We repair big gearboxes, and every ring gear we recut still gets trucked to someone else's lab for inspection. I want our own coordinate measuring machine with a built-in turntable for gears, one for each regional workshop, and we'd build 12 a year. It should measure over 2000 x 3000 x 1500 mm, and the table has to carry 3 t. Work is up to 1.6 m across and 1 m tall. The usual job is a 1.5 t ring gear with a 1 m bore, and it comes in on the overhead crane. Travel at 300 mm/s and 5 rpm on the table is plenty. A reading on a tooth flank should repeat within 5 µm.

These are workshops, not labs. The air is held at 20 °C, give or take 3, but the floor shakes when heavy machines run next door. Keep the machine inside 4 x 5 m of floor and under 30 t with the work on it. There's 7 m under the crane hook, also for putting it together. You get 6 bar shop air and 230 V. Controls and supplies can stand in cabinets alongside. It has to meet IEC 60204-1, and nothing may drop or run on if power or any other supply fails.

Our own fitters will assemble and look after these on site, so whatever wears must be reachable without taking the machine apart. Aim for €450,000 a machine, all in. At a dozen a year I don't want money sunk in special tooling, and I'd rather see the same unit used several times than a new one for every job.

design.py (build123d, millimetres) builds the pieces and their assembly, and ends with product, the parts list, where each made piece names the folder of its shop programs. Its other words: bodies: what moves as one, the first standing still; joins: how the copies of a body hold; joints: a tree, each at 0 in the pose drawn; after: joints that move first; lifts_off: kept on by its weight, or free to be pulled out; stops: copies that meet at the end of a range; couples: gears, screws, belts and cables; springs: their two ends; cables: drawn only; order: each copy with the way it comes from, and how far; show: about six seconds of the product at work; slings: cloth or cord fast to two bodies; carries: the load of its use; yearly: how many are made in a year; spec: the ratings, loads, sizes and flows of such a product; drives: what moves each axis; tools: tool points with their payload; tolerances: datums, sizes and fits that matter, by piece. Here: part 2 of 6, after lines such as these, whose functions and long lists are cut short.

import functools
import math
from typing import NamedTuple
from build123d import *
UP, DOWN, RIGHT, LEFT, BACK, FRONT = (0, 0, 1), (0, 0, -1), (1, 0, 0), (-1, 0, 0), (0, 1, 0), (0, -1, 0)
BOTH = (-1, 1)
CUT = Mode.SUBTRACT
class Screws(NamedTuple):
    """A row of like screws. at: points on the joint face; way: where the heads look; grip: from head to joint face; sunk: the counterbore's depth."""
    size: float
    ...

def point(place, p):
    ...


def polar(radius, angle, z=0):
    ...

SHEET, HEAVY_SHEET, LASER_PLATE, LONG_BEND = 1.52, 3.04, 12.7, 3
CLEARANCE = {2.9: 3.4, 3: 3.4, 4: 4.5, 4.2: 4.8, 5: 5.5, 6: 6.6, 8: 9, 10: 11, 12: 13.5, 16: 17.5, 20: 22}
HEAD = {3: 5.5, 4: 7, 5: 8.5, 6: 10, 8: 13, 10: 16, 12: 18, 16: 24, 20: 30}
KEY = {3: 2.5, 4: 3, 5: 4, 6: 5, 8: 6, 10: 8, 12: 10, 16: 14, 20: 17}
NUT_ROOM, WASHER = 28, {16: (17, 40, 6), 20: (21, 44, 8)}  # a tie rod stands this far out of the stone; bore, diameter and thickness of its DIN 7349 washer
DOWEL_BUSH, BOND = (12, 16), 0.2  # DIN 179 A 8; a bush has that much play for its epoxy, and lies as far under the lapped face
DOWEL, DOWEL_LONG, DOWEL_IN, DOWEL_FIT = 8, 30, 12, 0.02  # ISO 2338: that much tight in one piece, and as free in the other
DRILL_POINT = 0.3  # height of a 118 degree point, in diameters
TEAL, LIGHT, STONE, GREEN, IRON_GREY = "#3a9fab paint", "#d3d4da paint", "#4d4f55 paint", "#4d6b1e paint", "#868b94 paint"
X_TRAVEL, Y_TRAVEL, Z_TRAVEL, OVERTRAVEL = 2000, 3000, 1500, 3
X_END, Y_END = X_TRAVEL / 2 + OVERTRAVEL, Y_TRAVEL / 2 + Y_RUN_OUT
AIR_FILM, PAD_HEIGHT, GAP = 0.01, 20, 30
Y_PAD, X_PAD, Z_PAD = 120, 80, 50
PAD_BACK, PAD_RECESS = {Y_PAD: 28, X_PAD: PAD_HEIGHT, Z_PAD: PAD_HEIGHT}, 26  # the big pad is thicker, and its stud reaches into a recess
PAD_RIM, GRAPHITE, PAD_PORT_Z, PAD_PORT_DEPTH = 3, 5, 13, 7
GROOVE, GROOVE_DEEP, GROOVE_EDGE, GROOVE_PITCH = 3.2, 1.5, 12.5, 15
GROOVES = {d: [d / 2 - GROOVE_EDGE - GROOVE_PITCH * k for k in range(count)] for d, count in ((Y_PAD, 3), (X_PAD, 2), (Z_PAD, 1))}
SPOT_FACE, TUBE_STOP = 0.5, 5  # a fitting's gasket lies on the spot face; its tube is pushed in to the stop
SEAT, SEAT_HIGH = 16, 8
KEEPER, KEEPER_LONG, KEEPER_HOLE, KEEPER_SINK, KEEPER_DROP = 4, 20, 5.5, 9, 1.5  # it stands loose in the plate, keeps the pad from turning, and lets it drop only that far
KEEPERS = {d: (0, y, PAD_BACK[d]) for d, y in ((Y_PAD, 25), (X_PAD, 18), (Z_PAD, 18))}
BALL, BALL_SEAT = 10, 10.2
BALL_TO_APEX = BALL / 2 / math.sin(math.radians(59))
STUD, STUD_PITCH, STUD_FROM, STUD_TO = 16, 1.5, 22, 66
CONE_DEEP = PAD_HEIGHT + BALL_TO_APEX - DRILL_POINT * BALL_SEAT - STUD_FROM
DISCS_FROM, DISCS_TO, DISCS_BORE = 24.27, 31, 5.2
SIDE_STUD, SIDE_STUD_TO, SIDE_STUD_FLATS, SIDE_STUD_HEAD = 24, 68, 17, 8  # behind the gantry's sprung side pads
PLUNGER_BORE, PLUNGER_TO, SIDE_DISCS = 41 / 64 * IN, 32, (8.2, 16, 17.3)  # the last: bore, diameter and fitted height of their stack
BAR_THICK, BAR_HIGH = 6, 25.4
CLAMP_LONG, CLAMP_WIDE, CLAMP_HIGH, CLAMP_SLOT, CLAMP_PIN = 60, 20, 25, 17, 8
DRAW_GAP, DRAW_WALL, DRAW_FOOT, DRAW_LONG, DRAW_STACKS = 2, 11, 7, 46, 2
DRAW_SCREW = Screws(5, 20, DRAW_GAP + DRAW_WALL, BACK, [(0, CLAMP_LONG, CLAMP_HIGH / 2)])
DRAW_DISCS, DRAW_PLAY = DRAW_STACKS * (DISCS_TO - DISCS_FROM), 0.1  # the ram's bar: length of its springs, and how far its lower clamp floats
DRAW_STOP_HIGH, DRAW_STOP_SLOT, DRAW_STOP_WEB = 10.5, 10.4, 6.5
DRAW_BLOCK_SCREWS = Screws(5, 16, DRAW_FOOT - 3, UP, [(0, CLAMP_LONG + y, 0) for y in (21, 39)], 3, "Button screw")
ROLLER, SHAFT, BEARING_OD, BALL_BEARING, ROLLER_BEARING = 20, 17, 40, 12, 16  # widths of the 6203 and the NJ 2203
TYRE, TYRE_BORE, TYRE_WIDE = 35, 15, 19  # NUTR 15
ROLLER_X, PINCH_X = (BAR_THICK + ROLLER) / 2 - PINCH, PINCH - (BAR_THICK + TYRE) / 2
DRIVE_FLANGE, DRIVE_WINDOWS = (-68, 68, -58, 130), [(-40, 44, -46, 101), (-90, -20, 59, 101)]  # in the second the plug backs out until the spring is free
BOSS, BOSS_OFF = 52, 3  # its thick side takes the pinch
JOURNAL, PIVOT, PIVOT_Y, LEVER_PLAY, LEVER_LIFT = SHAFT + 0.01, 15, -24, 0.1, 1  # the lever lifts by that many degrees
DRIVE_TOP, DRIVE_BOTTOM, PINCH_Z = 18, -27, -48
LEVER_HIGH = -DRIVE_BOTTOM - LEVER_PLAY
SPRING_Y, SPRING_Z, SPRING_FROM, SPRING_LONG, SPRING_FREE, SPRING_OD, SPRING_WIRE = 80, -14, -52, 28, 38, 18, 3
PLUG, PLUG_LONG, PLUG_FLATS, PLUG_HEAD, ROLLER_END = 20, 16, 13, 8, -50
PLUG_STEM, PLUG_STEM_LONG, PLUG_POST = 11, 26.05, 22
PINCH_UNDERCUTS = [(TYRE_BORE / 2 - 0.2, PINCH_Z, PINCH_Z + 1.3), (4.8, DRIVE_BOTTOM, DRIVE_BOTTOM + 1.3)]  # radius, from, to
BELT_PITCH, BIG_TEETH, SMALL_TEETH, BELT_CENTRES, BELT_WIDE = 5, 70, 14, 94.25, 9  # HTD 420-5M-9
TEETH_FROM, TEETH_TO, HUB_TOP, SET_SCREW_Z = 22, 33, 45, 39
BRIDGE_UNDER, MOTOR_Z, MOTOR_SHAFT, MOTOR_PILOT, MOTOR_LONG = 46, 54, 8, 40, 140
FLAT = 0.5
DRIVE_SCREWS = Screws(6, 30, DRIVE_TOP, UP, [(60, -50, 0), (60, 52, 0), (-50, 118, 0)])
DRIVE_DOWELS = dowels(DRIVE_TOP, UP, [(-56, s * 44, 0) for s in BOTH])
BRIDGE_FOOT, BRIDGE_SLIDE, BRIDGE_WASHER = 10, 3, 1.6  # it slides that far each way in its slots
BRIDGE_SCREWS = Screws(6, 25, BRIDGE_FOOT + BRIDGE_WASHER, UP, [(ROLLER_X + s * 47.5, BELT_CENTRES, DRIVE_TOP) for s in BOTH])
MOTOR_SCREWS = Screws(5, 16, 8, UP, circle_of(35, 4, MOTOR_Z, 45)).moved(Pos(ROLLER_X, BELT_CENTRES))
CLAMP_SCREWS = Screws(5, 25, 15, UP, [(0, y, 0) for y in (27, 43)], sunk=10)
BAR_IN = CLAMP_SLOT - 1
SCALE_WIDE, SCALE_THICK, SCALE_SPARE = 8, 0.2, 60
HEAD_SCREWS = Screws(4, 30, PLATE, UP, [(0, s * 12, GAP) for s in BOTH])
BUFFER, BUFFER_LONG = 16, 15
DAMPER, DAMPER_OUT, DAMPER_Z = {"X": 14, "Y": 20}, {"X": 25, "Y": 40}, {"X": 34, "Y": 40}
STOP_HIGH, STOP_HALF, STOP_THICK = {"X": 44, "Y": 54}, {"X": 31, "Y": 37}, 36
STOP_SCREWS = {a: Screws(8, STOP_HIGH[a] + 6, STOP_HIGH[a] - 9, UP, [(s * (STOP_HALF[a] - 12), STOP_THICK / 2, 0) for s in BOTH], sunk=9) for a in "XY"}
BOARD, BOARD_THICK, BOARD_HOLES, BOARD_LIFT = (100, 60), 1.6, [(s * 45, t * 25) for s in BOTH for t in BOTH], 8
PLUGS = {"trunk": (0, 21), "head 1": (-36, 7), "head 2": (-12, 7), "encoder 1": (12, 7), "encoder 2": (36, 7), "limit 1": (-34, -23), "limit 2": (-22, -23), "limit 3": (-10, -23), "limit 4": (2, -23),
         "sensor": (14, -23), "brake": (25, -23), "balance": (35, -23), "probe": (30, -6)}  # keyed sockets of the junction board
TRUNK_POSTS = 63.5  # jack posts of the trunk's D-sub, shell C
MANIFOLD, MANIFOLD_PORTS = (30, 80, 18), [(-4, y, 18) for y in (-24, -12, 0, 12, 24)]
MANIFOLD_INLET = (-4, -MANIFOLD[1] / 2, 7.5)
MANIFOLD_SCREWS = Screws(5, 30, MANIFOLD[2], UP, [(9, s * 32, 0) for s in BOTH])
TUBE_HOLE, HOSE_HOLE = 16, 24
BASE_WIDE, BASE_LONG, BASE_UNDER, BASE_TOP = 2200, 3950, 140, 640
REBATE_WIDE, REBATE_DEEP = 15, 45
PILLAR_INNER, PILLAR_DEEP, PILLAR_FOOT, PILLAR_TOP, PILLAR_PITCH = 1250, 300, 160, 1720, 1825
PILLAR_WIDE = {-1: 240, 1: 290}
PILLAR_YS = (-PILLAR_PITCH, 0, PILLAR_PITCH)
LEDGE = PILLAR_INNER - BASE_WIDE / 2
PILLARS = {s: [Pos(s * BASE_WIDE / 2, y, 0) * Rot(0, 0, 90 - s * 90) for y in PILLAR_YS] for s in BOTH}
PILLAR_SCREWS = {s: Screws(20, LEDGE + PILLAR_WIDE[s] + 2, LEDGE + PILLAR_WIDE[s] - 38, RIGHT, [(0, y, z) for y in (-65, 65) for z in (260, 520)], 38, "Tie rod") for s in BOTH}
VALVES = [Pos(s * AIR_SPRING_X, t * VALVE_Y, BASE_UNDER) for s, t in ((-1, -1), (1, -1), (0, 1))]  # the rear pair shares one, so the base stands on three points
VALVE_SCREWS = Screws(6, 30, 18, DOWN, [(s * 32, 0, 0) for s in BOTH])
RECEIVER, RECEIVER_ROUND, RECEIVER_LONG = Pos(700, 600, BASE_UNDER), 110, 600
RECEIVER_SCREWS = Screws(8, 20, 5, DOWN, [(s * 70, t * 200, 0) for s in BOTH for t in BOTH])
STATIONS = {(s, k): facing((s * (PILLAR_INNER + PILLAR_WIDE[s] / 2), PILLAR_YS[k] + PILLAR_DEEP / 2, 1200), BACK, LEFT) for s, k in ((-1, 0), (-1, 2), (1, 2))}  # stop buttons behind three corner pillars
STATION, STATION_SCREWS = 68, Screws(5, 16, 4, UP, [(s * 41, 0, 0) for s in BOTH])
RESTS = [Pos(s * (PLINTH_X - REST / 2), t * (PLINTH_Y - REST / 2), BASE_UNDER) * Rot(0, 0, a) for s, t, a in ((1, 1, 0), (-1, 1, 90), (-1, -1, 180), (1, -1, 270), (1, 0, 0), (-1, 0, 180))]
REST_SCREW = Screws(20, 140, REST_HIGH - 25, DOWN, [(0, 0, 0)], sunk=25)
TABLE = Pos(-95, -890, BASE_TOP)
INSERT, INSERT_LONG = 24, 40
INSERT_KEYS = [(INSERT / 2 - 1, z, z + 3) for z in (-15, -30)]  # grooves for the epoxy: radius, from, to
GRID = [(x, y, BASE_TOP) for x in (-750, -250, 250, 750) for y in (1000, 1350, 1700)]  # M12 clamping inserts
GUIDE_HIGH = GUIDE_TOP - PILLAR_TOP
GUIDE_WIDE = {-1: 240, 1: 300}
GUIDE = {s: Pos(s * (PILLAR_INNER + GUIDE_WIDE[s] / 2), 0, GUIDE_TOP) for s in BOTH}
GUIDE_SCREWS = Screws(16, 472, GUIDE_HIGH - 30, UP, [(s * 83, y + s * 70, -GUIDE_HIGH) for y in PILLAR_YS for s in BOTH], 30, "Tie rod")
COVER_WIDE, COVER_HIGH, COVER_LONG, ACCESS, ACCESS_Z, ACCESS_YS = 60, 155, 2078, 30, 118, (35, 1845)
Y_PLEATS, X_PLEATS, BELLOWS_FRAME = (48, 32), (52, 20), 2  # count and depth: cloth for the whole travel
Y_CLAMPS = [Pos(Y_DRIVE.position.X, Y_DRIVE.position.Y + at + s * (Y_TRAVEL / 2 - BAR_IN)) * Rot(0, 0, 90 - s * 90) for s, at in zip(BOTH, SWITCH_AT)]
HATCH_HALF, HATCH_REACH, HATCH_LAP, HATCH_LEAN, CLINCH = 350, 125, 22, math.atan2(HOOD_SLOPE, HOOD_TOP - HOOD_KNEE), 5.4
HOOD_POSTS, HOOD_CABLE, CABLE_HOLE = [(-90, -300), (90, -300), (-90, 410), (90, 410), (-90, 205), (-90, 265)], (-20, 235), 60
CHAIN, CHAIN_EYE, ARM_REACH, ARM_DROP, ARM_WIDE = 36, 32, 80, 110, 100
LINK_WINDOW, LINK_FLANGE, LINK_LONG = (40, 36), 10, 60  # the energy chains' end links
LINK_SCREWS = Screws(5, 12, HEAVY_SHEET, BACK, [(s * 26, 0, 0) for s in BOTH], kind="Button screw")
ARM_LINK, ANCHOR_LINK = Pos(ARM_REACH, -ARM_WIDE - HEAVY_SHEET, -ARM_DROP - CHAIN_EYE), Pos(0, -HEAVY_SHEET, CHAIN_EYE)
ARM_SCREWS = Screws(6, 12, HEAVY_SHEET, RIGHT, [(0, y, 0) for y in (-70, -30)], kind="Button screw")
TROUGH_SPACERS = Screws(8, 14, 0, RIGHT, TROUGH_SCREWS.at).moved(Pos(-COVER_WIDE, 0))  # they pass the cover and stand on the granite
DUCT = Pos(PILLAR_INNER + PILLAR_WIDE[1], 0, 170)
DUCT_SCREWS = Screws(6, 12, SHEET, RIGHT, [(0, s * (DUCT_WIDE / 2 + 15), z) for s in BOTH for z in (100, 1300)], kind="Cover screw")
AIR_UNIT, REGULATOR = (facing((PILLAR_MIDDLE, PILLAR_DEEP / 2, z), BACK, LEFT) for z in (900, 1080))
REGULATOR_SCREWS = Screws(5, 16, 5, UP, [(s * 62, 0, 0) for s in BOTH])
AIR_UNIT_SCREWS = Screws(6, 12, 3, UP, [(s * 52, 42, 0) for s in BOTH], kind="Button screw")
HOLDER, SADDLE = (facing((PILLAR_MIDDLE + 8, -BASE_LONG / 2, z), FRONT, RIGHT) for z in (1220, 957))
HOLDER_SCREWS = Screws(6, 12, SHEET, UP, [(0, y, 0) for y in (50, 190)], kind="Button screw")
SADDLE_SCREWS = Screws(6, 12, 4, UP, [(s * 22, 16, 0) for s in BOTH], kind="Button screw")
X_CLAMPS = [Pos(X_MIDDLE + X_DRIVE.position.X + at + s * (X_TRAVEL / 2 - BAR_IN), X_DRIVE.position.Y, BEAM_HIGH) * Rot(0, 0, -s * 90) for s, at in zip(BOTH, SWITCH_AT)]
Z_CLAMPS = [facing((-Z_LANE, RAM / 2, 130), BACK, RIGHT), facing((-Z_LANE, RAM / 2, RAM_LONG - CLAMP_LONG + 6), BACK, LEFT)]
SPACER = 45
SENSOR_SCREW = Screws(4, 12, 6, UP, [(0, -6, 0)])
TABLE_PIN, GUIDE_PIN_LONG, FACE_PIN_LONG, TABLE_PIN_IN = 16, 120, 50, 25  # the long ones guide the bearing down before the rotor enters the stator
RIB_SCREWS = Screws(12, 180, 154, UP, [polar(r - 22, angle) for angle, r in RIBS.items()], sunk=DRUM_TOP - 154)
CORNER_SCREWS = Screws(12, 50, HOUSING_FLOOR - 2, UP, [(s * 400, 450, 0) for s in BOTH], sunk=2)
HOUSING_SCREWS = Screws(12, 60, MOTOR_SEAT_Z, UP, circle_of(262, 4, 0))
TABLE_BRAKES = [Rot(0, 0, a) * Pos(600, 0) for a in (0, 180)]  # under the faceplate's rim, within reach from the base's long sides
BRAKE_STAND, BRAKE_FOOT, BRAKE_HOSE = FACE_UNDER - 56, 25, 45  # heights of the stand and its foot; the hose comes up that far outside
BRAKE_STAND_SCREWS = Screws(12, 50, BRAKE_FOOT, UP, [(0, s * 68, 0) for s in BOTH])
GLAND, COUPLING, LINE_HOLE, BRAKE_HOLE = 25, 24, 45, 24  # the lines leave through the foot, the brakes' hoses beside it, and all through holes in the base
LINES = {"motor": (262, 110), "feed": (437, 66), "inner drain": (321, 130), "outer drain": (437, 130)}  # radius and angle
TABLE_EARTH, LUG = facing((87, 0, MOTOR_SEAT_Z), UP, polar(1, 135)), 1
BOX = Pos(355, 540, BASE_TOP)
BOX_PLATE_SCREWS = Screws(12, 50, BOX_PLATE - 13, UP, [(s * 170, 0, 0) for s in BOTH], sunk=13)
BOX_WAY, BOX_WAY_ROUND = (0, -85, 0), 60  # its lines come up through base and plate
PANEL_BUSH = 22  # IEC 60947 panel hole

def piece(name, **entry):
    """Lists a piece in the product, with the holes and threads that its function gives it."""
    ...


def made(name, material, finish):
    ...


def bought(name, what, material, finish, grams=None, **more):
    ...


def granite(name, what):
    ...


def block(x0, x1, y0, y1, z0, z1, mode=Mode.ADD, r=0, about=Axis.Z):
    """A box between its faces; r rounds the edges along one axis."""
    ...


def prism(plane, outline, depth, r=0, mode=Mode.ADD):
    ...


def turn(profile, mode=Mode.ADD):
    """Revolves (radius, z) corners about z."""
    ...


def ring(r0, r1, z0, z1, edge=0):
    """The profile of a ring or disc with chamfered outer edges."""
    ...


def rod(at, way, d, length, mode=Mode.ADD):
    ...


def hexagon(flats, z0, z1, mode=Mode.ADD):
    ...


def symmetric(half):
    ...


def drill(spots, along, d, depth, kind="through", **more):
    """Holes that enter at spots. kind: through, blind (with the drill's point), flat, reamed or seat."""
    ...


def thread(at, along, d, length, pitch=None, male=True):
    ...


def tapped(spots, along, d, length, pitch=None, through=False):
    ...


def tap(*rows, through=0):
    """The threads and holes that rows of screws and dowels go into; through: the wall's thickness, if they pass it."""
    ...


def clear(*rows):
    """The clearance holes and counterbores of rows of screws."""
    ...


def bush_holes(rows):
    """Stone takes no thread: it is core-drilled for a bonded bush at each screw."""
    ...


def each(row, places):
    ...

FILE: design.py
def fold(*faces, t=SHEET, r=None):
    """Folded sheet from the sharp outlines of its faces. Each is bent from the first one before it with which it shares an edge,
    other shared edges are open seams, and the metal lies inside the first bend."""
    r = r or t
    faces = [[Vector(p) for p in face] for face in faces]
    sides = lambda face: list(zip(face, face[1:] + face[:1]))
    normal = lambda face: sum((a.cross(b) for a, b in sides(face)), Vector()).normalized()
    if sum(normal(faces[0]).dot(p - faces[0][0]) for p in faces[1]) < 0:
        faces[0].reverse()
    bends = []
    for k in range(1, len(faces)):
        j, a, b = next((j, a, b) for j in range(k) for a, b in sides(faces[j]) if (a, b) in sides(faces[k]) or (b, a) in sides(faces[k]))
        if (a, b) in sides(faces[k]):
            faces[k].reverse()
        bends.append((j, k, a, b))

    def corner(face, other, a, b):
        return normal(face).get_angle(normal(other)), normal(other).cross(a - b).dot(normal(face)) > 0

    def setback(face, a, b):
        for other in faces:
            if (b, a) in sides(other):
                angle, inward = corner(face, other, a, b)
                return (r + t * inward) * math.tan(math.radians(angle / 2))
        return 0

    flats = []
    for face in faces:
        cuts = [(normal(face).cross(b - a).normalized(), setback(face, a, b)) for a, b in sides(face)]
        flats.append([p + (m * (s - u * m.dot(n)) + n * (u - s * m.dot(n))) / (1 - m.dot(n) ** 2) for p, (m, s), (n, u) in zip(face, cuts[-1:] + cuts, cuts)])
    solids = [Solid.extrude(Face(Wire.make_polygon(flat)), normal(face) * t) for face, flat in zip(faces, flats)]
    for j, k, a, b in bends:
        way, n = (b - a).normalized(), normal(faces[j])
        (p, q), (v, u) = sides(flats[j])[sides(faces[j]).index((a, b))], sides(flats[k])[sides(faces[k]).index((b, a))]
        p, q = p + way * max(0, (u - p).dot(way)), q + way * min(0, (v - q).dot(way))
        angle, inward = corner(faces[j], faces[k], a, b)
        solids.append(Solid.revolve(Face(Wire.make_polygon([p, q, q + n * t, p + n * t])), angle, Axis(p + n * (r + t), -way) if inward else Axis(p - n * r, way)))
    add(solids[0].fuse(*solids[1:], tol=1e-4))


def walls(x0, x1, y0, y1, z0, z1, *ways):
    """The outlines of a box's faces that look the given ways."""
    spans, outlines = ((x0, x1), (y0, y1), (z0, z1)), []
    for way in ways:
        k = [abs(v) for v in way].index(1)
        corners = [{k: spans[k][way[k] > 0], (k + 1) % 3: spans[(k + 1) % 3][i], (k + 2) % 3: spans[(k + 2) % 3][j]} for i, j in ((0, 0), (1, 0), (1, 1), (0, 1))]
        outlines.append([(c[0], c[1], c[2]) for c in corners])
    return outlines


def strips(section, y0, y1):
    """The faces of a section of (x, z) corners that runs along y."""
    return [[(x, y0, z), (u, y0, w), (u, y1, w), (x, y1, z)] for (x, z), (u, w) in zip(section, section[1:])]


def uprights(plan, z0, z1):
    """The faces of a plan of (x, y) corners that runs along z."""
    return [[(*a, z0), (*b, z0), (*b, z1), (*a, z1)] for a, b in zip(plan, plan[1:])]


# ---------------------------------------------------------------- standard parts
@functools.cache
def screw(kind, size, length):
    """Socket cap screws, button heads (bright, or painted like their cover) and tapping screws."""
    norm = {"Screw": "ISO4762 M", "Button screw": "ISO7380 M", "Cover screw": "ISO7380 M", "Tapping screw": "TAPPING "}[kind]

    @piece(f"{kind} {norm.split(' ')[1]}{size:g}x{length:g}", bought=f"{norm}{size:g}x{length:g}", finish={"Screw": "blackened steel", "Cover screw": TEAL}.get(kind, "zinc steel"))
    def make():
        tip = min(0.12 * size, 0.6)
        shank = [(0, -length), (size / 2 - tip, -length), (size / 2, tip - length), (size / 2, 0)]
        with BuildPart() as part:
            if kind == "Screw":
                turn([*shank, (HEAD[size] / 2, 0), (HEAD[size] / 2, 0.9 * size), (HEAD[size] / 2 - 0.09 * size, size), (0, size)])
                hexagon(KEY[size], 0.45 * size, size, CUT)
            elif kind == "Tapping screw":
                turn([(0, -length), (0.1 * size, -length), (size / 2, 0.8 * size - length), (size / 2, 0), (0.95 * size, 0), (0.95 * size, 0.48 * size), (0.62 * size, 0.83 * size), (0, 0.83 * size)])
                for a, b in ((0.45, 0.1), (0.1, 0.45)):
                    block(-a * size, a * size, -b * size, b * size, 0.4 * size, size, CUT)
            else:
                turn([*shank, (0.875 * size, 0), (0.875 * size, 0.08 * size), (0.7 * size, 0.35 * size), (0.42 * size, 0.55 * size), (0, 0.55 * size)])
                hexagon(size * 2 / 3, 0.22 * size, size, CUT)
        return part.part
    return make


@functools.cache
def tie_rod(size, length):
    @piece(f"Tie rod M{size}x{length:g}", bought=f"ROD M{size}x{length:g}")
    def make():
        with BuildPart() as part:
            turn(ring(0, size / 2, -length, 0, 0.6))
        return part.part
    return make


def nut(size, flats, high):
    with BuildPart() as part:
        hexagon(flats, 0, high)
        rod((0, 0, 0), UP, size, high, CUT)
    return part.part


@piece("Beam nut", bought="ISO4032 M16", finish="blackened steel")
def make_beam_nut():
    return nut(16, 24, 14.8)


@piece("Pillar nut", bought="ISO4032 M20", finish="blackened steel")
def make_pillar_nut():
    return nut(20, 30, 18)


def washer(bore, d, thick):
    with BuildPart() as part:
        turn(ring(bore / 2, d / 2, 0, thick))
    return part.part


@bought("Beam washer", "heavy washer DIN 7349 M16", "steel", "blackened steel", density=7.85)
def make_beam_washer():
    """Its nut is drawn to 80 N m, which puts 25 MPa on the stone."""
    return washer(*WASHER[16])


@bought("Pillar washer", "heavy washer DIN 7349 M20", "steel", "blackened steel", density=7.85)
def make_pillar_washer():
    """Its nut is drawn to 150 N m, which puts 33 MPa on the stone."""
    return washer(*WASHER[20])


@piece("Bridge washer", bought="ISO7089 M6")
def make_bridge_washer():
    return washer(6.4, 12, BRIDGE_WASHER)


@bought("Pinch spacer", "shim ring DIN 988 15 x 21 x 2", "steel", "steel", 3)
def make_pinch_spacer():
    return washer(TYRE_BORE + 0.1, 21, DRIVE_BOTTOM - PINCH_Z - TYRE_WIDE)


@functools.cache
def bush(size, d, long):
    @bought(f"Bush M{size}x{long}", f"stainless threaded bush M{size}, {d} x {long}, for bonding into stone", "stainless steel", "stainless steel", density=7.9)
    def make():
        with BuildPart() as part:
            turn(ring(0, d / 2, -long - BOND, -BOND))
            tapped([(0, 0, -BOND)], DOWN, size, min(long - 2, 50), through=True)
        return part.part
    return make


@bought("Dowel bush", "drill bush DIN 179 A 8 x 16", "steel", "steel", density=7.85)
def make_dowel_bush():
    with BuildPart() as part:
        turn(ring((DOWEL + DOWEL_FIT) / 2, DOWEL_BUSH[0] / 2, -DOWEL_BUSH[1] - BOND, -BOND))
        chamfer(part.edges().filter_by(GeomType.CIRCLE).sort_by(SortBy.RADIUS)[:2], 1)
    return part.part


@piece("Stud nut", bought="ISO4035 M16x1.5")
def make_stud_nut():
    return nut(STUD, 24, 8)


@piece("Switch nut", bought="ISO4035 M12x1")
def make_switch_nut():
    return nut(12, 18, 6)


@piece("Side stud nut", bought="ISO4035 M24x1.5")
def make_side_stud_nut():
    return nut(SIDE_STUD, 36, 12)


@piece("Damper nut", bought="ISO4035 M14x1.5")
def make_damper_nut():
    return nut(DAMPER["X"], 21, 7)


@piece("Y damper nut", bought="ISO4035 M20x1.5")
def make_y_damper_nut():
    return nut(DAMPER["Y"], 30, 10)


@piece("Coupling nut", bought="ISO4035 M24x1.5")
def make_coupling_nut():
    return nut(COUPLING, 36, 12)


@piece("Earth nut", bought="ISO4032 M6")
def make_earth_nut():
    return nut(6, 10, 5.2)


@bought("Earth lug", "serrated ring terminal M6 for a 1.5 mm2 earth wire", "brass", "zinc steel", 2)
def make_earth_lug():
    with BuildPart() as part:
        turn(ring(3.2, 6, 0, LUG))
        block(4, 20, -2.5, 2.5, 0, LUG)
        block(12, 20, -2.5, 2.5, LUG, 5)
    return part.part


@piece("Clinch nut", bought="CLINCH M4")
def make_clinch_nut():
    with BuildPart() as part:
        turn([(2, -0.9), (CLINCH / 2, -0.9), (CLINCH / 2, 0), (3.95, 0), (3.95, 2), (2, 2)])
    return part.part


@bought("Cable clip", "self-adhesive cable clamp for two 4 mm leads", "PA6", "black plastic", 2)
def make_cable_clip():
    with BuildPart() as part:
        block(-9, 9, -9, 9, 0, 1.5, r=2)
        block(-6, 6, -5, 5, 1.5, 7)
        block(-4.5, 4.5, -5, 5, 1.5, 5.7, CUT)
    return part.part


@bought("Panel nut", "panel nut M22x1", "PA6", "black plastic", 3)
def make_panel_nut():
    thread((0, 0, 0), UP, PANEL_BUSH, 5, 1, male=False)
    return nut(PANEL_BUSH, 27, 5)


@piece("Set screw", bought="ISO4026 M4x8")
def make_set_screw():
    with BuildPart() as part:
        turn(ring(0, 2, -8, 0, 0.45))
        hexagon(2, -2.3, 0, CUT)
    return part.part


def dowel_pin(d, long):
    with BuildPart() as part:
        turn(ring(0, d / 2, 0, long, d / 10))
    return part.part


@piece("Bar pin", bought="ISO2338 6x20")
def make_bar_pin():
    return dowel_pin(6, CLAMP_WIDE)


@piece("Dowel", bought="ISO2338 8x30")
def make_dowel():
    return dowel_pin(DOWEL, DOWEL_LONG)


@piece("Guide pin", bought="ISO2338 16x120")
def make_guide_pin():
    return dowel_pin(TABLE_PIN, GUIDE_PIN_LONG)


@piece("Faceplate pin", bought="ISO2338 16x50")
def make_faceplate_pin():
    return dowel_pin(TABLE_PIN, FACE_PIN_LONG)


@bought("Pad keeper", "shoulder screw 4 x 20, M3", "steel", "blackened steel", 3)
def make_pad_keeper():
    with BuildPart() as part:
        turn([(0, -5), (1.5, -5), (1.5, 0), (KEEPER / 2, 0), (KEEPER / 2, KEEPER_LONG), (3.5, KEEPER_LONG), (3.5, KEEPER_LONG + 3), (0, KEEPER_LONG + 3)])
        hexagon(2, KEEPER_LONG + 1, KEEPER_LONG + 3, CUT)
        thread((0, 0, 0), DOWN, 3, 5)
    return part.part


@piece("Pad ball", bought="BALL 10")
def make_pad_ball():
    with BuildPart() as part:
        Sphere(BALL / 2)
    return part.part


@piece("Bearing inner ring", bought="BEARING 6203")
def make_bearing_inner_ring():
    return washer(SHAFT, 24, BALL_BEARING)


@piece("Bearing outer ring", bought="BEARING 6203")
def make_bearing_outer_ring():
    return washer(24.01, BEARING_OD, BALL_BEARING)


NJ_2203, NUTR_15 = "cylindrical roller bearing NJ 2203, 17 x 40 x 16, C 23.8 kN, greased, with sealing washers", "crowned track roller bearing NUTR 15, 15 x 35 x 19, sealed"


@bought("Roller bearing inner ring", NJ_2203, "steel", "steel", 25)
def make_roller_bearing_inner_ring():
    return washer(SHAFT, 24, ROLLER_BEARING)


@bought("Roller bearing outer ring", NJ_2203, "steel", "steel", 70)
def make_roller_bearing_outer_ring():
    return washer(24.01, BEARING_OD, ROLLER_BEARING)


@bought("Track roller inner ring", NUTR_15, "steel", "steel", 25)
def make_track_roller_inner_ring():
    with BuildPart() as part:
        turn(ring(TYRE_BORE / 2, 12, 0, TYRE_WIDE))
        turn(ring(10, 12, 2, TYRE_WIDE - 2), CUT)
    return part.part


@bought("Track roller tyre", NUTR_15, "steel", "steel", 75)
def make_track_roller_tyre():
    with BuildPart() as part:
        turn(ring(12.1, TYRE / 2, 0.5, TYRE_WIDE - 0.5))
        turn(ring(10.005, 12.1, 2.05, TYRE_WIDE - 2.05))
    return part.part


def spacer(size, flats, long, stud):
    with BuildPart() as part:
        hexagon(flats, 0, long)
        rod((0, 0, 0), DOWN, size, stud)
        thread((0, 0, 0), DOWN, size, stud)
        tapped([(0, 0, long)], DOWN, size, min(long - 2, 14), through=True)
    return part.part


@bought("Cover spacer", "hexagon spacer M6x45, male and female", "steel", "zinc steel", 29)
def make_cover_spacer():
    return spacer(6, 10, SPACER, 10)


@bought("Trough spacer", "hexagon spacer M8x60, male and female", "steel", "zinc steel", 68)
def make_trough_spacer():
    return spacer(8, 13, COVER_WIDE, TROUGH_SPACERS.length)


@bought("Board spacer", "hexagon spacer M3x8, male and female", "brass", "brass", 2)
def make_board_spacer():
    return spacer(3, 5.5, BOARD_LIFT, 6)


def grommet(hole, panel):
    with BuildPart() as part:
        turn(ring(hole / 2 - 2.5, hole / 2 + 1, -2, panel + 2, 0.8))
        turn(ring(hole / 2, hole, 0, panel), CUT)
    return part.part


@bought("Hose grommet", "rubber grommet for a 24 hole in 1.5 sheet", "rubber EPDM", "black rubber", 2)
def make_hose_grommet():
    return grommet(HOSE_HOLE, SHEET)


@bought("Cable grommet", "rubber grommet for a 60 hole in 1.5 sheet", "rubber EPDM", "black rubber", 5)
def make_cable_grommet():
    return grommet(CABLE_HOLE, SHEET)


@bought("Floor grommet", "rubber grommet for a 60 hole in 3 sheet", "rubber EPDM", "black rubber", 6)
def make_floor_grommet():
    return grommet(CABLE_HOLE, 2 * SHEET)


def fitting(size, pitch, tube, body, long):
    with BuildPart() as part:
        bore, stud = size / 2 - 1.25, size - 1 if size > 5 else size
        turn([(bore, -stud), (size / 2, -stud), (size / 2, 0), (body / 2, 0), (body / 2, long - 3), (tube / 2 + 1, long - 3), (tube / 2 + 1, long), (tube / 2 + 0.1, long), (tube / 2 + 0.1, TUBE_STOP), (bore, TUBE_STOP)])
        thread((0, 0, 0), DOWN, size, stud, pitch)
    return part.part


@bought("Pad fitting", "push-in fitting M5 with gasket and inner hexagon, for 4 mm tube", "brass", "chrome", 3)
def make_pad_fitting():
    return fitting(5, 0.8, 4, 8, 15)


@bought("Branch fitting", "push-in fitting M5 with gasket and inner hexagon, for 6 mm tube", "brass", "chrome", 5)
def make_branch_fitting():
    return fitting(5, 0.8, 6, 10, 18)


@bought("Inlet fitting", "push-in fitting M8x1 with gasket and inner hexagon, for 6 mm tube", "brass", "chrome", 8)
def make_inlet_fitting():
    return fitting(8, 1, 6, 12, 18)


@bought("Main fitting", "push-in fitting M8x1 with gasket and inner hexagon, for 8 mm tube", "brass", "chrome", 12)
def make_main_fitting():
    return fitting(8, 1, 8, 14, 22)


@bought("Port plug", "blanking plug M5 with gasket", "brass", "chrome", 2)
def make_port_plug():
    with BuildPart() as part:
        turn([(0, -5), (2.5, -5), (2.5, 0), (4, 0), (4, 3), (0, 3)])
        hexagon(2.5, 0.5, 3, CUT)
        thread((0, 0, 0), DOWN, 5, 5)
    return part.part


# ---------------------------------------------------------------- air pads
def pad_cap(d):
    """Air enters at one port, fills the grooves behind the porous face, which is bonded to the lands between them, and goes on to the next pad from the other port.
    The face is lapped flat to 1 um once it is bonded."""
    with BuildPart() as part:
        seat, back = d / 2 - PAD_RIM, PAD_BACK[d]
        turn([(0, GRAPHITE), (seat, GRAPHITE), (seat, 0.5), (d / 2, 0.5), (d / 2, back - 1), (d / 2 - 1, back), (0, back)])
        with BuildSketch(Plane.XY.offset(GRAPHITE)):
            for r in GROOVES[d]:
                Circle(r + GROOVE / 2)
                Circle(r - GROOVE / 2, mode=CUT)
            Rectangle(2 * GROOVES[d][0], GROOVE)
        extrude(amount=GROOVE_DEEP, mode=CUT)
        drill([(0, 0, back)], DOWN, SEAT, back - PAD_HEIGHT + SEAT_HIGH, "flat")
        if back > PAD_HEIGHT:
            drill([(0, 0, back)], DOWN, PAD_RECESS, back - PAD_HEIGHT, "flat")
        tapped([KEEPERS[d]], DOWN, 3, 6)
        for s in BOTH:
            tapped([(s * d / 2, 0, PAD_PORT_Z)], (-s, 0, 0), 5, PAD_PORT_DEPTH)
            drill([(s * d / 2, 0, PAD_PORT_Z)], (-s, 0, 0), 3, 14, "blind")
            drill([(s * d / 2, 0, PAD_PORT_Z)], (-s, 0, 0), 9, SPOT_FACE, "flat")
            drill([(s * GROOVES[d][0], 0, GRAPHITE + GROOVE_DEEP)], UP, 2.5, PAD_PORT_Z - GRAPHITE - GROOVE_DEEP, "blind")
    return part.part


@made("Ball seat", "bearing steel 100Cr6", "steel")
def make_ball_seat():
    with BuildPart() as part:
        turn(ring(0, SEAT / 2 - 0.05, PAD_HEIGHT - SEAT_HIGH, PAD_HEIGHT, 0.5))
        drill([(0, 0, PAD_HEIGHT)], DOWN, BALL_SEAT, BALL_TO_APEX - DRILL_POINT * BALL_SEAT, "blind")
    return part.part


def pad_face(d):
    with BuildPart() as part:
        turn(ring(0, d / 2 - PAD_RIM - 0.1, AIR_FILM, GRAPHITE, 0.5))
    return part.part


@made("Y pad", "aluminium 6061-T6", "aluminium")
def make_y_pad():
    return pad_cap(Y_PAD)


@made("X pad", "aluminium 6061-T6", "aluminium")
def make_x_pad():
    return pad_cap(X_PAD)


@made("Z pad", "aluminium 6061-T6", "aluminium")
def make_z_pad():
    return pad_cap(Z_PAD)


@bought("Y pad face", "porous graphite disc 114 x 5, with stock for lapping", "graphite", "dark grey paint", density=1.8)
def make_y_pad_face():
    return pad_face(Y_PAD)


@bought("X pad face", "porous graphite disc 74 x 5, with stock for lapping", "graphite", "dark grey paint", density=1.8)
def make_x_pad_face():
    return pad_face(X_PAD)


@bought("Z pad face", "porous graphite disc 44 x 5, with stock for lapping", "graphite", "dark grey paint", density=1.8)
def make_z_pad_face():
    return pad_face(Z_PAD)


def stud(depth, kind):
    with BuildPart() as part:
        turn(ring(0, STUD / 2, STUD_FROM, STUD_TO, 1))
        thread((0, 0, STUD_FROM), UP, STUD, STUD_TO - STUD_FROM, STUD_PITCH)
        drill([(0, 0, STUD_FROM)], UP, BALL_SEAT, depth, kind)
        block(-STUD, STUD, -1.25, 1.25, STUD_TO - 3, STUD_TO, CUT)
    return part.part


@made("Ball stud", "bearing steel 100Cr6", "steel")
def make_ball_stud():
    return stud(CONE_DEEP, "blind")


@made("Spring stud", "alloy steel 42CrMo4", "steel")
def make_spring_stud():
    return stud(DISCS_TO - STUD_FROM, "flat")


@bought("Disc spring stack", "stack of 11 disc springs DIN 2093 10 x 5.2 x 0.5, free height 8.25, 250 N as fitted", "spring steel", "blackened steel", 3)
def make_disc_spring_stack():
    with BuildPart() as part:
        turn(ring(DISCS_BORE / 2, BALL / 2, DISCS_FROM, DISCS_TO))
    return part.part


@made("Side spring stud", "alloy steel 42CrMo4", "steel")
def make_side_spring_stud():
    """It is run in until the stack touches, and then two thirds of a turn."""
    with BuildPart() as part:
        turn(ring(0, SIDE_STUD / 2, STUD_FROM, SIDE_STUD_TO, 1))
        thread((0, 0, STUD_FROM), UP, SIDE_STUD, SIDE_STUD_TO - STUD_FROM, STUD_PITCH)
        hexagon(SIDE_STUD_FLATS, SIDE_STUD_TO, SIDE_STUD_TO + SIDE_STUD_HEAD)
        drill([(0, 0, STUD_FROM)], UP, PLUNGER_BORE, PLUNGER_TO + SIDE_DISCS[2] - STUD_FROM, "flat")
    return part.part


@made("Spring plunger", "bearing steel 100Cr6", "steel")
def make_spring_plunger():
    with BuildPart() as part:
        turn(ring(0, PLUNGER_BORE / 2 - 0.03, STUD_FROM, PLUNGER_TO, 0.5))
        drill([(0, 0, STUD_FROM)], UP, BALL_SEAT, CONE_DEEP, "blind")
    return part.part


@bought("Side disc spring stack", "stack of 18 disc springs DIN 2093 16 x 8.2 x 0.9 in six sets of three, free height 18.3, 2000 N as fitted", "spring steel", "blackened steel", 19)
def make_side_disc_spring_stack():
    return washer(*SIDE_DISCS)


@made("Air manifold", "aluminium 6061-T6", "aluminium")
def make_air_manifold():
    wide, long, high = MANIFOLD
    with BuildPart() as part:
        block(-wide / 2, wide / 2, -long / 2, long / 2, 0, high, r=3)
        drill([MANIFOLD_INLET], BACK, 6.9, 66, "blind")
        tapped([MANIFOLD_INLET], BACK, 8, 8, 1)
        tapped(MANIFOLD_PORTS, DOWN, 5, 7.5)
        clear(MANIFOLD_SCREWS)
    return part.part


# ---------------------------------------------------------------- friction drive
def tip_radius(teeth):
    return teeth * BELT_PITCH / math.tau - 0.57


@made("Drive body", "aluminium 6061-T6", "aluminium")
def make_drive_body():
    with BuildPart() as part:
        block(*DRIVE_FLANGE, 0, DRIVE_TOP, r=4)
        rod((ROLLER_X + BOSS_OFF, 0, 0), DOWN, BOSS, -DRIVE_BOTTOM)
        block(DRIVE_FLANGE[0], DRIVE_FLANGE[0] + PLUG_POST, SPRING_Y - 16, SPRING_Y + 16, DRIVE_BOTTOM, 0, r=3)
        drill([(PINCH_X, PIVOT_Y, DRIVE_TOP)], DOWN, PIVOT - 0.03, DRIVE_TOP, "reamed")
        drill([(ROLLER_X, 0, DRIVE_TOP)], DOWN, BEARING_OD - 6, DRIVE_TOP - DRIVE_BOTTOM)
        for z, way, wide in ((DRIVE_TOP, DOWN, BALL_BEARING), (DRIVE_BOTTOM, UP, ROLLER_BEARING)):
            drill([(ROLLER_X, 0, z)], way, BEARING_OD - 0.02, wide, "seat")
        tapped([(DRIVE_FLANGE[0], SPRING_Y, SPRING_Z)], RIGHT, PLUG, PLUG_POST, 1.5, through=True)
        clear(DRIVE_SCREWS, DRIVE_DOWELS)
        tap(BRIDGE_SCREWS, through=DRIVE_TOP)
    return part.part


@made("Drive roller", "bearing steel 100Cr6", "steel")
def make_drive_roller():
    with BuildPart() as part:
        turn([(0, ROLLER_END), (ROLLER / 2 - 1, ROLLER_END), (ROLLER / 2, ROLLER_END + 1), (ROLLER / 2, DRIVE_BOTTOM), (JOURNAL / 2, DRIVE_BOTTOM), (JOURNAL / 2, HUB_TOP - 1), (JOURNAL / 2 - 1, HUB_TOP), (0, HUB_TOP)])
        block(SHAFT / 2 - FLAT, SHAFT, -SHAFT, SHAFT, TEETH_TO, HUB_TOP, CUT)
    return part.part


@made("Pinch lever", "alloy steel 42CrMo4", "steel")
def make_pinch_lever():
    """It swings on the pivot pin, and turns the spring's 490 N into 2120 N at the pinch roller."""
    with BuildPart() as part:
        half = [(12, PIVOT_Y - 13), (12, PIVOT_Y + 8), (9.5, -6), (9.5, 14), (5.5, 60), (5.5, SPRING_Y + 14)]
        prism(Plane((PINCH_X, 0, DRIVE_BOTTOM)), symmetric(half), LEVER_HIGH, r=3.5)
        drill([(PINCH_X, 0, DRIVE_BOTTOM)], UP, 10, LEVER_HIGH, "reamed")
        drill([(PINCH_X - 5.5, SPRING_Y, SPRING_Z)], RIGHT, SPRING_OD + 0.5, 2, "flat")
        drill([(PINCH_X, PIVOT_Y, DRIVE_BOTTOM)], UP, PIVOT + 0.5, LEVER_HIGH, "reamed")
    return part.part


@made("Pivot pin", "alloy steel 42CrMo4", "steel")
def make_pivot_pin():
    head, run, seat = DRIVE_BOTTOM - LEVER_PLAY, (PIVOT + 0.46) / 2, (PIVOT + 0.02) / 2
    with BuildPart() as part:  # 0.05 tight in the body, pressed up to its shoulder; 0.04 free in the lever, and greased
        turn([(0, head - 2), (9.5, head - 2), (9.5, head), (run, head), (run, 0), (seat, 0), (seat, DRIVE_TOP - 2), (seat - 0.5, DRIVE_TOP - 1), (0, DRIVE_TOP - 1)])
    return part.part


@made("Pinch pin", "alloy steel 42CrMo4", "steel")
def make_pinch_pin():
    seat = (TYRE_BORE + 0.01) / 2
    with BuildPart() as part:  # the shank is 0.04 tight in the lever; both shoulders are undercut
        turn([(0, PINCH_Z - 3), (9.5, PINCH_Z - 3), (9.5, PINCH_Z), (seat, PINCH_Z), (seat, DRIVE_BOTTOM - 0.5), (TYRE_BORE / 2 - 0.5, DRIVE_BOTTOM), (5.02, DRIVE_BOTTOM), (5.02, -5), (4.5, -4), (0, -4)])
        for r, z0, z1 in PINCH_UNDERCUTS:
            turn(ring(r, r + 1, z0, z1), CUT)
    return part.part


@made("Pinch spring", "spring steel", "steel")
def make_pinch_spring():
    with BuildPart() as part:
        turn(ring(SPRING_OD / 2 - SPRING_WIRE, SPRING_OD / 2, 0, SPRING_LONG))
    return part.part


@made("Spring plug", "free-cutting steel 11SMnPb30", "steel")
def make_spring_plug():
    """Its stem guides the spring and stops the lever. It is screwed home, let back 1.3 turns, and held by thread-locking compound; eight turns more open the drive."""
    with BuildPart() as part:
        turn(ring(0, PLUG / 2, 0, PLUG_LONG, 1))
        turn([(0, -PLUG_STEM_LONG), (PLUG_STEM / 2 - 0.5, -PLUG_STEM_LONG), (PLUG_STEM / 2, 0.5 - PLUG_STEM_LONG), (PLUG_STEM / 2, 0), (0, 0)])
        thread((0, 0, 0), UP, PLUG, PLUG_LONG, 1.5)
        hexagon(PLUG_FLATS, PLUG_LONG, PLUG_LONG + PLUG_HEAD)
    return part.part


def pulley(teeth, bore, hub, below):
    with BuildPart() as part:
        tip = tip_radius(teeth)
        turn([*below, (tip, TEETH_FROM), (tip, TEETH_TO), (hub, TEETH_TO), (hub, HUB_TOP - 0.5), (hub - 0.5, HUB_TOP), (0, HUB_TOP)])
        with BuildSketch(Plane.XY.offset(TEETH_FROM)):
            with PolarLocations(tip + 0.55, teeth):
                SlotCenterToCenter(2, 3.3)
        extrude(amount=TEETH_TO - TEETH_FROM, mode=CUT)
        drill([(0, 0, HUB_TOP)], DOWN, bore, HUB_TOP - below[0][1], "reamed")
        tapped([(hub, 0, SET_SCREW_Z)], LEFT, 4, hub - bore / 2 + 1, through=True)
    return part.part


@made("Roller pulley", "aluminium 6061-T6", "aluminium")
def make_roller_pulley():
    return pulley(BIG_TEETH, JOURNAL + 0.02, 16, [(0, DRIVE_TOP), (10.2, DRIVE_TOP), (10.2, DRIVE_TOP + 0.5), (58, DRIVE_TOP + 0.5), (58, TEETH_FROM)])


@made("Motor pulley", "aluminium 6061-T6", "aluminium")
def make_motor_pulley():
    return pulley(SMALL_TEETH, MOTOR_SHAFT + 0.02, 13, [(0, TEETH_FROM)])


@bought("Belt", "toothed belt HTD 420-5M-9", "rubber CR", "black rubber", 14)
def make_belt():
    big, small = tip_radius(BIG_TEETH), tip_radius(SMALL_TEETH)
    lean = math.degrees(math.asin((big - small) / BELT_CENTRES))
    with BuildPart() as part:
        with BuildSketch():
            for more, mode in ((1.6, Mode.ADD), (0, CUT)):
                (x, y, _), (u, v, _) = polar(big + more, lean), polar(small + more, lean)
                with BuildLine():
                    ThreePointArc((-x, y), (0, -big - more), (x, y))
                    Line((x, y), (u, BELT_CENTRES + v))
                    ThreePointArc((u, BELT_CENTRES + v), (0, BELT_CENTRES + small + more), (-u, BELT_CENTRES + v))
                    Line((-u, BELT_CENTRES + v), (-x, y))
                make_face(mode=mode)
        extrude(amount=BELT_WIDE)
    return part.part


@made("Motor bridge", "aluminium 6061-T6", "aluminium")
def make_motor_bridge():
    """Pushed forward it lets the belt on; it is then drawn back with 70 N and screwed down."""
    with BuildPart() as part:
        with Locations((ROLLER_X, BELT_CENTRES)):
            block(-55, 55, -32, 32, DRIVE_TOP, DRIVE_TOP + BRIDGE_FOOT, r=3)
            block(-39, 39, -32, 32, DRIVE_TOP, MOTOR_Z)
            block(-33, 33, -32, 32, DRIVE_TOP, BRIDGE_UNDER, CUT)
        drill([(ROLLER_X, BELT_CENTRES, MOTOR_Z)], DOWN, MOTOR_PILOT, MOTOR_Z - BRIDGE_UNDER, "seat", open=True)
        with BuildSketch(Plane.XY.offset(DRIVE_TOP)):
            with Locations(*[at[:2] for at in BRIDGE_SCREWS.at]):
                SlotCenterToCenter(2 * BRIDGE_SLIDE, CLEARANCE[BRIDGE_SCREWS.size], rotation=90)
        extrude(amount=BRIDGE_FOOT, mode=CUT)
        tap(MOTOR_SCREWS, through=MOTOR_Z - BRIDGE_UNDER)
    return part.part


SERVO = "brushless servo motor 48 V 200 W, 0.64 N m, 3000 rpm, with RS-422 encoder and spring-applied 24 V brake of 0.6 N m"


@bought("Servo stator", SERVO, "steel", "black paint", 1350)
def make_servo_stator():
    with BuildPart() as part:
        block(-32, 32, -32, 32, 0, MOTOR_SCREWS.grip, r=4)
        turn([(0, -3), (MOTOR_PILOT / 2 - 0.02, -3), (MOTOR_PILOT / 2 - 0.02, 0), (28, 0), (28, 112), (24, 115), (24, MOTOR_LONG - 2), (22, MOTOR_LONG), (0, MOTOR_LONG)])
        for z in (95, 127):  # keyed M12 sockets for power and encoder
            rod((0, 0, z), BACK, 13, 38)
        turn([(0, -3), (MOTOR_SHAFT / 2 + 0.03, -3), (MOTOR_SHAFT / 2 + 0.03, 14.9), (16.3, 14.9), (16.3, 100.1), (0, 100.1)], CUT)
        clear(MOTOR_SCREWS.moved(Pos(-ROLLER_X, -BELT_CENTRES, -MOTOR_Z)))
    return part.part


@bought("Servo rotor", SERVO, "steel", "steel", 450)
def make_servo_rotor():
    with BuildPart() as part:
        turn([(0, TEETH_FROM - MOTOR_Z), (MOTOR_SHAFT / 2, TEETH_FROM - MOTOR_Z), (MOTOR_SHAFT / 2, 15), (16, 15), (16, 100), (0, 100)])
        block(MOTOR_SHAFT / 2 - FLAT, MOTOR_SHAFT, -MOTOR_SHAFT, MOTOR_SHAFT, TEETH_FROM - MOTOR_Z, -8, CUT)
    return part.part


def span(clamps):
    return (clamps[1].position - clamps[0].position).length


def bar_screws(clamps, sprung=False):
    return [*each(CLAMP_SCREWS, clamps[sprung:]), DRAW_BLOCK_SCREWS.moved(clamps[0])]


def traction_bar(clamps):
    """Pinned at both ends. On the beams it is drawn to 1000 N, so that neither the drive's 320 N nor 4 K of warming buckles it.
    On the slender ram its lower clamp floats, and springs draw it with a steady 250 N, so that warming does not bend the ram.
    Its upper clamp is drawn up to its screws before they are tightened."""
    with BuildPart() as part:
        half = span(clamps) / 2
        block(-BAR_THICK / 2, BAR_THICK / 2, -half - BAR_IN, half + BAR_IN, 0, BAR_HIGH)
        drill([(BAR_THICK / 2, s * (half + CLAMP_PIN), CLAMP_HIGH / 2) for s in BOTH], LEFT, 6.02, BAR_THICK, "reamed")
    return part.part


@made("Y traction bar", "bearing steel 100Cr6", "steel")
def make_y_traction_bar():
    return traction_bar(Y_CLAMPS)


@made("X traction bar", "bearing steel 100Cr6", "steel")
def make_x_traction_bar():
    return traction_bar(X_CLAMPS)


@made("Z traction bar", "bearing steel 100Cr6", "steel")
def make_z_traction_bar():
    return traction_bar(Z_CLAMPS)


@made("Bar clamp", "aluminium 6061-T6", "aluminium")
def make_bar_clamp():
    with BuildPart() as part:
        block(-CLAMP_WIDE / 2, CLAMP_WIDE / 2, 0, CLAMP_LONG, 0, CLAMP_HIGH, r=2)
        with BuildSketch():
            SlotCenterToCenter(2 * CLAMP_SLOT, BAR_THICK + 0.2, rotation=90)
        extrude(amount=CLAMP_HIGH, mode=CUT)
        drill([(CLAMP_WIDE / 2, CLAMP_PIN, CLAMP_HIGH / 2)], LEFT, 5.98, CLAMP_WIDE, "reamed")
        clear(CLAMP_SCREWS._replace(size=6))  # wide holes: the clamp slides as the bar is drawn
        tap(DRAW_SCREW)
    return part.part

@made("Draw block", "aluminium 6061-T6", "aluminium")
def make_draw_block():
    face = CLAMP_LONG + DRAW_GAP
    with BuildPart() as part:
        block(-CLAMP_WIDE / 2, CLAMP_WIDE / 2, face, face + DRAW_LONG, 0, CLAMP_HIGH, r=2)
        block(-CLAMP_WIDE, CLAMP_WIDE, face + DRAW_WALL, face + DRAW_LONG, DRAW_FOOT, CLAMP_HIGH, CUT)
        drill([(0, face, DRAW_SCREW.at[0][2])], BACK, CLEARANCE[DRAW_SCREW.size], DRAW_WALL)
        clear(DRAW_BLOCK_SCREWS)
    return part.part


@made("Draw stop", "aluminium 6061-T6", "aluminium")
def make_draw_stop():
    """It straddles the springs of the ram's bar, and lands on the draw block when the brake catches the ram, which then hangs from the bar.
    Its screw is driven home, let back an eighth of a turn, and held by thread-locking compound."""
    with BuildPart() as part:
        block(-CLAMP_WIDE / 2, CLAMP_WIDE / 2, -DRAW_STOP_HIGH / 2, DRAW_STOP_HIGH / 2, -DRAW_STOP_WEB, DRAW_DISCS - DRAW_PLAY)
        block(-DRAW_STOP_SLOT / 2, DRAW_STOP_SLOT / 2, -DRAW_STOP_HIGH, DRAW_STOP_HIGH, 0, DRAW_DISCS, CUT)
        drill([(0, 0, 0)], DOWN, CLEARANCE[DRAW_SCREW.size], DRAW_STOP_WEB)
    return part.part


def stop_block(axis):
    with BuildPart() as part:
        block(-STOP_HALF[axis], STOP_HALF[axis], 0, STOP_THICK, 0, STOP_HIGH[axis], r=3)
        clear(STOP_SCREWS[axis])
        tapped([(0, 0, DAMPER_Z[axis])], BACK, DAMPER[axis], STOP_THICK, 1.5, through=True)
    return part.part


@made("Stop block", "aluminium 6061-T6", "aluminium")
def make_stop_block():
    return stop_block("X")


@made("Y stop block", "aluminium 6061-T6", "aluminium")
def make_y_stop_block():
    return stop_block("Y")


def damper(axis, stroke, long):
    r, out = DAMPER[axis] / 2, DAMPER_OUT[axis]
    nose, tail = out - stroke - 3, out - long
    with BuildPart() as part:
        turn([(0, tail), (r - 0.6, tail), (r, tail + 0.6), (r, nose), (0.3 * r, nose), (0.3 * r, out - 3), (r - 1, out - 3), (r - 1, out), (0, out)])
        thread((0, 0, tail), UP, DAMPER[axis], nose - tail, 1.5)
    return part.part


@bought("Damper", "shock absorber M14x1.5, stroke 12, 31 J", "steel", "blackened steel", 80)
def make_damper():
    return damper("X", 12, 85)


@bought("Y damper", "shock absorber M20x1.5, stroke 25, 65 J", "steel", "blackened steel", 200)
def make_y_damper():
    return damper("Y", 25, 130)


@bought("Buffer", "rubber buffer 16 x 15, 70 Shore, with M5 stud", "rubber NR", "black rubber", 6)
def make_buffer():
    with BuildPart() as part:
        turn([(0, -10), (2.5, -10), (2.5, 0), (BUFFER / 2, 0), (BUFFER / 2, BUFFER_LONG - 1), (BUFFER / 2 - 1, BUFFER_LONG), (0, BUFFER_LONG)])
        thread((0, 0, 0), DOWN, 5, 10)
    return part.part


def proximity_switch():
    with BuildPart() as part:
        turn(ring(0, 6, DRIVE_BOTTOM, 10, 0.6))
        thread((0, 0, DRIVE_BOTTOM), UP, 12, 10 - DRIVE_BOTTOM, 1)
    return part.part


@bought("Limit switch", "inductive proximity switch M12x1, 24 V PNP, normally open: conducts while it sees steel within 4 mm", "brass", "chrome", 22)
def make_limit_switch():
    return proximity_switch()


@bought("Cap limit switch", "inductive proximity switch M12x1, 24 V PNP, normally closed, factor 1: opens when it sees any metal within 4 mm", "brass", "chrome", 22)
def make_cap_limit_switch():
    return proximity_switch()


def tape(travel):
    with BuildPart() as part:
        block(-SCALE_WIDE / 2, SCALE_WIDE / 2, -(travel + SCALE_SPARE) / 2, (travel + SCALE_SPARE) / 2, 0, SCALE_THICK)
    return part.part


@bought("Y scale", "self-adhesive steel tape scale, 20 um, 3150 long", "steel", "brass", density=7.8)
def make_y_scale():
    return tape(2 * Y_END)


@bought("X scale", "self-adhesive steel tape scale, 20 um, 2060 long", "steel", "brass", density=7.8)
def make_x_scale():
    return tape(X_TRAVEL)


@bought("Z scale", "self-adhesive steel tape scale, 20 um, 1560 long", "steel", "brass", density=7.8)
def make_z_scale():
    return tape(Z_TRAVEL)


@bought("Read head", "optical linear encoder read head 5 V, RS-422", "aluminium", "black paint", 30)
def make_read_head():
    with BuildPart() as part:
        block(-7, 7, -18, 18, 1, GAP, r=2)
        tap(HEAD_SCREWS)
    return part.part


@bought("Temperature sensor", "Pt100 surface temperature sensor", "aluminium", "aluminium", 5)
def make_temperature_sensor():
    with BuildPart() as part:
        block(-5, 5, -12, 12, 0, SENSOR_SCREW.grip, r=2)
        clear(SENSOR_SCREW)
    return part.part


def circuit_board(*holes):
    with BuildPart() as part:
        block(-BOARD[0] / 2, BOARD[0] / 2, -BOARD[1] / 2, BOARD[1] / 2, 0, BOARD_THICK)
        drill([(x, y, 0) for x, y in (*BOARD_HOLES, *holes)], UP, 3.2, BOARD_THICK)
    return part.part


@made("Junction board", "FR4", "green plastic")
def make_junction_board():
    return circuit_board(*[(s * TRUNK_POSTS / 2, PLUGS["trunk"][1]) for s in BOTH])


def board_seat(place):
    tapped([point(place, (x, y, 0)) for x, y in BOARD_HOLES], DOWN, 3, 8)


@bought("Chain end link", "energy chain, 40 x 32 inside, bend radius 75, with flanged end links and strain-relief combs", "PA6", "black plastic", 60)
def make_chain_end_link():
    """Each lead and tube is tied to a tooth of its comb."""
    x, z = LINK_WINDOW[0] / 2, LINK_WINDOW[1] / 2
    with BuildPart() as part:
        block(-CHAIN_EYE, CHAIN_EYE, -LINK_FLANGE, 0, -z - 4, z + 4, r=3, about=Axis.Y)
        block(-x - 3, x + 3, -LINK_LONG, 0, -z - 2, z + 2, r=8, about=Axis.X)
        block(-x, x, -LINK_LONG, 0, 2 - z, z - 2, CUT)
        with GridLocations(10, 0, 4, 1):
            block(-2.5, 2.5, 0, 24, 0.2 - z, 2 - z)
            block(-4, 4, 20, 24, 0.2 - z, 2 - z)
        tap(LINK_SCREWS, through=LINK_FLANGE)
    return part.part


def link_seat(place):
    x, z = LINK_WINDOW[0] / 2, LINK_WINDOW[1] / 2
    with Locations(place):
        block(-x, x, 0, HEAVY_SHEET, -z, z, CUT, r=1, about=Axis.Y)
    clear(LINK_SCREWS.moved(place))


@made("Chain arm", "steel DC01", LIGHT)
def make_chain_arm():
    near, far, low = ARM_REACH - CHAIN_EYE, ARM_REACH + CHAIN_EYE, -ARM_DROP
    with BuildPart() as part:
        fold([(0, 0, low), (far, 0, low), (far, -ARM_WIDE, low), (near, -ARM_WIDE, low), (near, 15 - ARM_WIDE, low), (0, 15 - ARM_WIDE, low)],
             *walls(0, far, 15 - ARM_WIDE, 0, low, 15, LEFT), *walls(near, far, -ARM_WIDE, 0, low - 2 * CHAIN_EYE, low, FRONT), t=HEAVY_SHEET)
        link_seat(ARM_LINK)
        clear(ARM_SCREWS)
    return part.part


@made("Chain anchor", "steel DC01", TEAL)
def make_chain_anchor():
    with BuildPart() as part:
        fold(*walls(-CHAIN_EYE, CHAIN_EYE, -40, 0, 0, 2 * CHAIN_EYE, BACK, DOWN), t=HEAVY_SHEET)
        link_seat(ANCHOR_LINK)
    return part.part


def bellows(half, high, long, pleats, deep):
    """Pleats over the top and both sides of a guide, along z, between two end frames."""
    def arch(out, thick):
        w, h = half - out, high - out
        return [(-w, 0), (thick - w, 0), (thick - w, h - thick), (w - thick, h - thick), (w - thick, 0), (w, 0), (w, h), (-w, h)]
    with BuildPart() as part:
        for k in range(2 * pleats + 1):
            with BuildSketch(Plane.XY.offset(BELLOWS_FRAME + (long - 2 * BELLOWS_FRAME) * k / (2 * pleats))):
                Polygon(*arch(deep * (k % 2), 1), align=None)
        loft(ruled=True)
        for z in (0, long - BELLOWS_FRAME):
            prism(Plane.XY.offset(z), arch(0, deep + 1), BELLOWS_FRAME)
    return part.part


def way_cover(name):
    return bought(name, f"pleated way cover bellows of coated fabric with a stiffener in each pleat, to size ({name.lower()})", "fabric", "#16171b plastic", density=1.3)


# ---------------------------------------------------------------- base, pillars and guides
INSERTS = GRID + [p for row in (RIB_SCREWS.moved(TABLE), CORNER_SCREWS.moved(TABLE), HOUSING_SCREWS.moved(TABLE), BOX_PLATE_SCREWS.moved(BOX), *each(BRAKE_STAND_SCREWS, [TABLE * place for place in TABLE_BRAKES])) for p in row.at]
BASE_BUSHES = [*(row for s in BOTH for row in each(PILLAR_SCREWS[s], PILLARS[s])), *each(REST_SCREW, RESTS), *each(VALVE_SCREWS, VALVES), RECEIVER_SCREWS.moved(RECEIVER)]


@granite("Base", "base plate, DIN 876 grade 0")
def make_base():
    half = BASE_WIDE / 2
    with BuildPart() as part:
        prism(Plane.XZ.offset(-BASE_LONG / 2), symmetric([(half, BASE_UNDER), (half, BASE_TOP - REBATE_DEEP), (half - REBATE_WIDE, BASE_TOP - REBATE_DEEP), (half - REBATE_WIDE, BASE_TOP)]), BASE_LONG)
        chamfer(part.edges().filter_by(Axis.X).group_by(Axis.Z)[-1], 4)
        drill(INSERTS, DOWN, INSERT + 0.2, INSERT_LONG + 0.3, "flat")
        for d, spots in ((120, [TABLE.position]), (LINE_HOLE, [point(TABLE, polar(*line)) for line in LINES.values()]), (BRAKE_HOLE, [point(TABLE * place, (BRAKE_HOSE, 0, 0)) for place in TABLE_BRAKES]), (BOX_WAY_ROUND, [point(BOX, BOX_WAY)])):
            drill(spots, DOWN, d, BASE_TOP - BASE_UNDER)
        bush_holes(BASE_BUSHES)
    return part.part


@made("Insert", "stainless steel 303", "stainless steel")
def make_insert():
    with BuildPart() as part:
        turn(ring(0, INSERT / 2, -INSERT_LONG, 0, 0.5))
        for r, z0, z1 in INSERT_KEYS:
            turn(ring(r, INSERT / 2, z0, z1), CUT)
        tapped([(0, 0, 0)], DOWN, 12, 30)
    return part.part


def pillar_bushes(side, k):
    beam = GUIDE_SCREWS.moved(GUIDE[side])
    rows = [beam._replace(at=beam.at[2 * k:2 * k + 2])]
    if side < 0:  # the three are alike
        rows.append(STATION_SCREWS.moved(Pos(0, PILLAR_YS[k] - PILLAR_YS[0]) * STATIONS[side, 0]))
    else:
        fittings = ([(HOLDER_SCREWS, HOLDER), (SADDLE_SCREWS, SADDLE)], [(DUCT_SCREWS, DUCT), (AIR_UNIT_SCREWS, AIR_UNIT), (REGULATOR_SCREWS, REGULATOR)], [(STATION_SCREWS, STATIONS[side, 2])])
        rows += [row.moved(place) for row, place in fittings[k]]
    return [row.moved(PILLARS[side][k].inverse()) for row in rows]


def pillar(side, k):
    outer = LEDGE + PILLAR_WIDE[side]
    with BuildPart() as part:
        prism(Plane.XZ.offset(-PILLAR_DEEP / 2), [(0, PILLAR_FOOT), (outer, PILLAR_FOOT), (outer, PILLAR_TOP), (LEDGE, PILLAR_TOP), (LEDGE, BASE_TOP),
                                                  (1 - REBATE_WIDE, BASE_TOP), (1 - REBATE_WIDE, BASE_TOP - REBATE_DEEP), (0, BASE_TOP - REBATE_DEEP)], PILLAR_DEEP)
        chamfer([e for e in part.edges().filter_by(Axis.Z) if e.center().X > 1], 4)
        clear(PILLAR_SCREWS[side])
        bush_holes(pillar_bushes(side, k))
    return part.part


@granite("Left pillar", "pillar 240 x 300")
def make_left_pillar():
    return pillar(-1, 0)


@granite("Right front pillar", "front pillar 290 x 300")
def make_right_front_pillar():
    return pillar(1, 0)


@granite("Right middle pillar", "middle pillar 290 x 300")
def make_right_middle_pillar():
    return pillar(1, 1)


@granite("Right rear pillar", "rear pillar 290 x 300")
def make_right_rear_pillar():
    return pillar(1, 2)


def guide_sides(side):
    """Where the lower covers lie: on the guide's right face, then on its left."""
    return [Rot(0, 0, a) * Pos(GUIDE_WIDE[side] / 2, 0, -GUIDE_HIGH) for a in (0, 180)]


def cover_screws(*hands):
    return Screws(6, 12, SHEET, RIGHT, [(0, hand * y, ACCESS_Z) for hand in hands for y in ACCESS_YS], kind="Button screw")
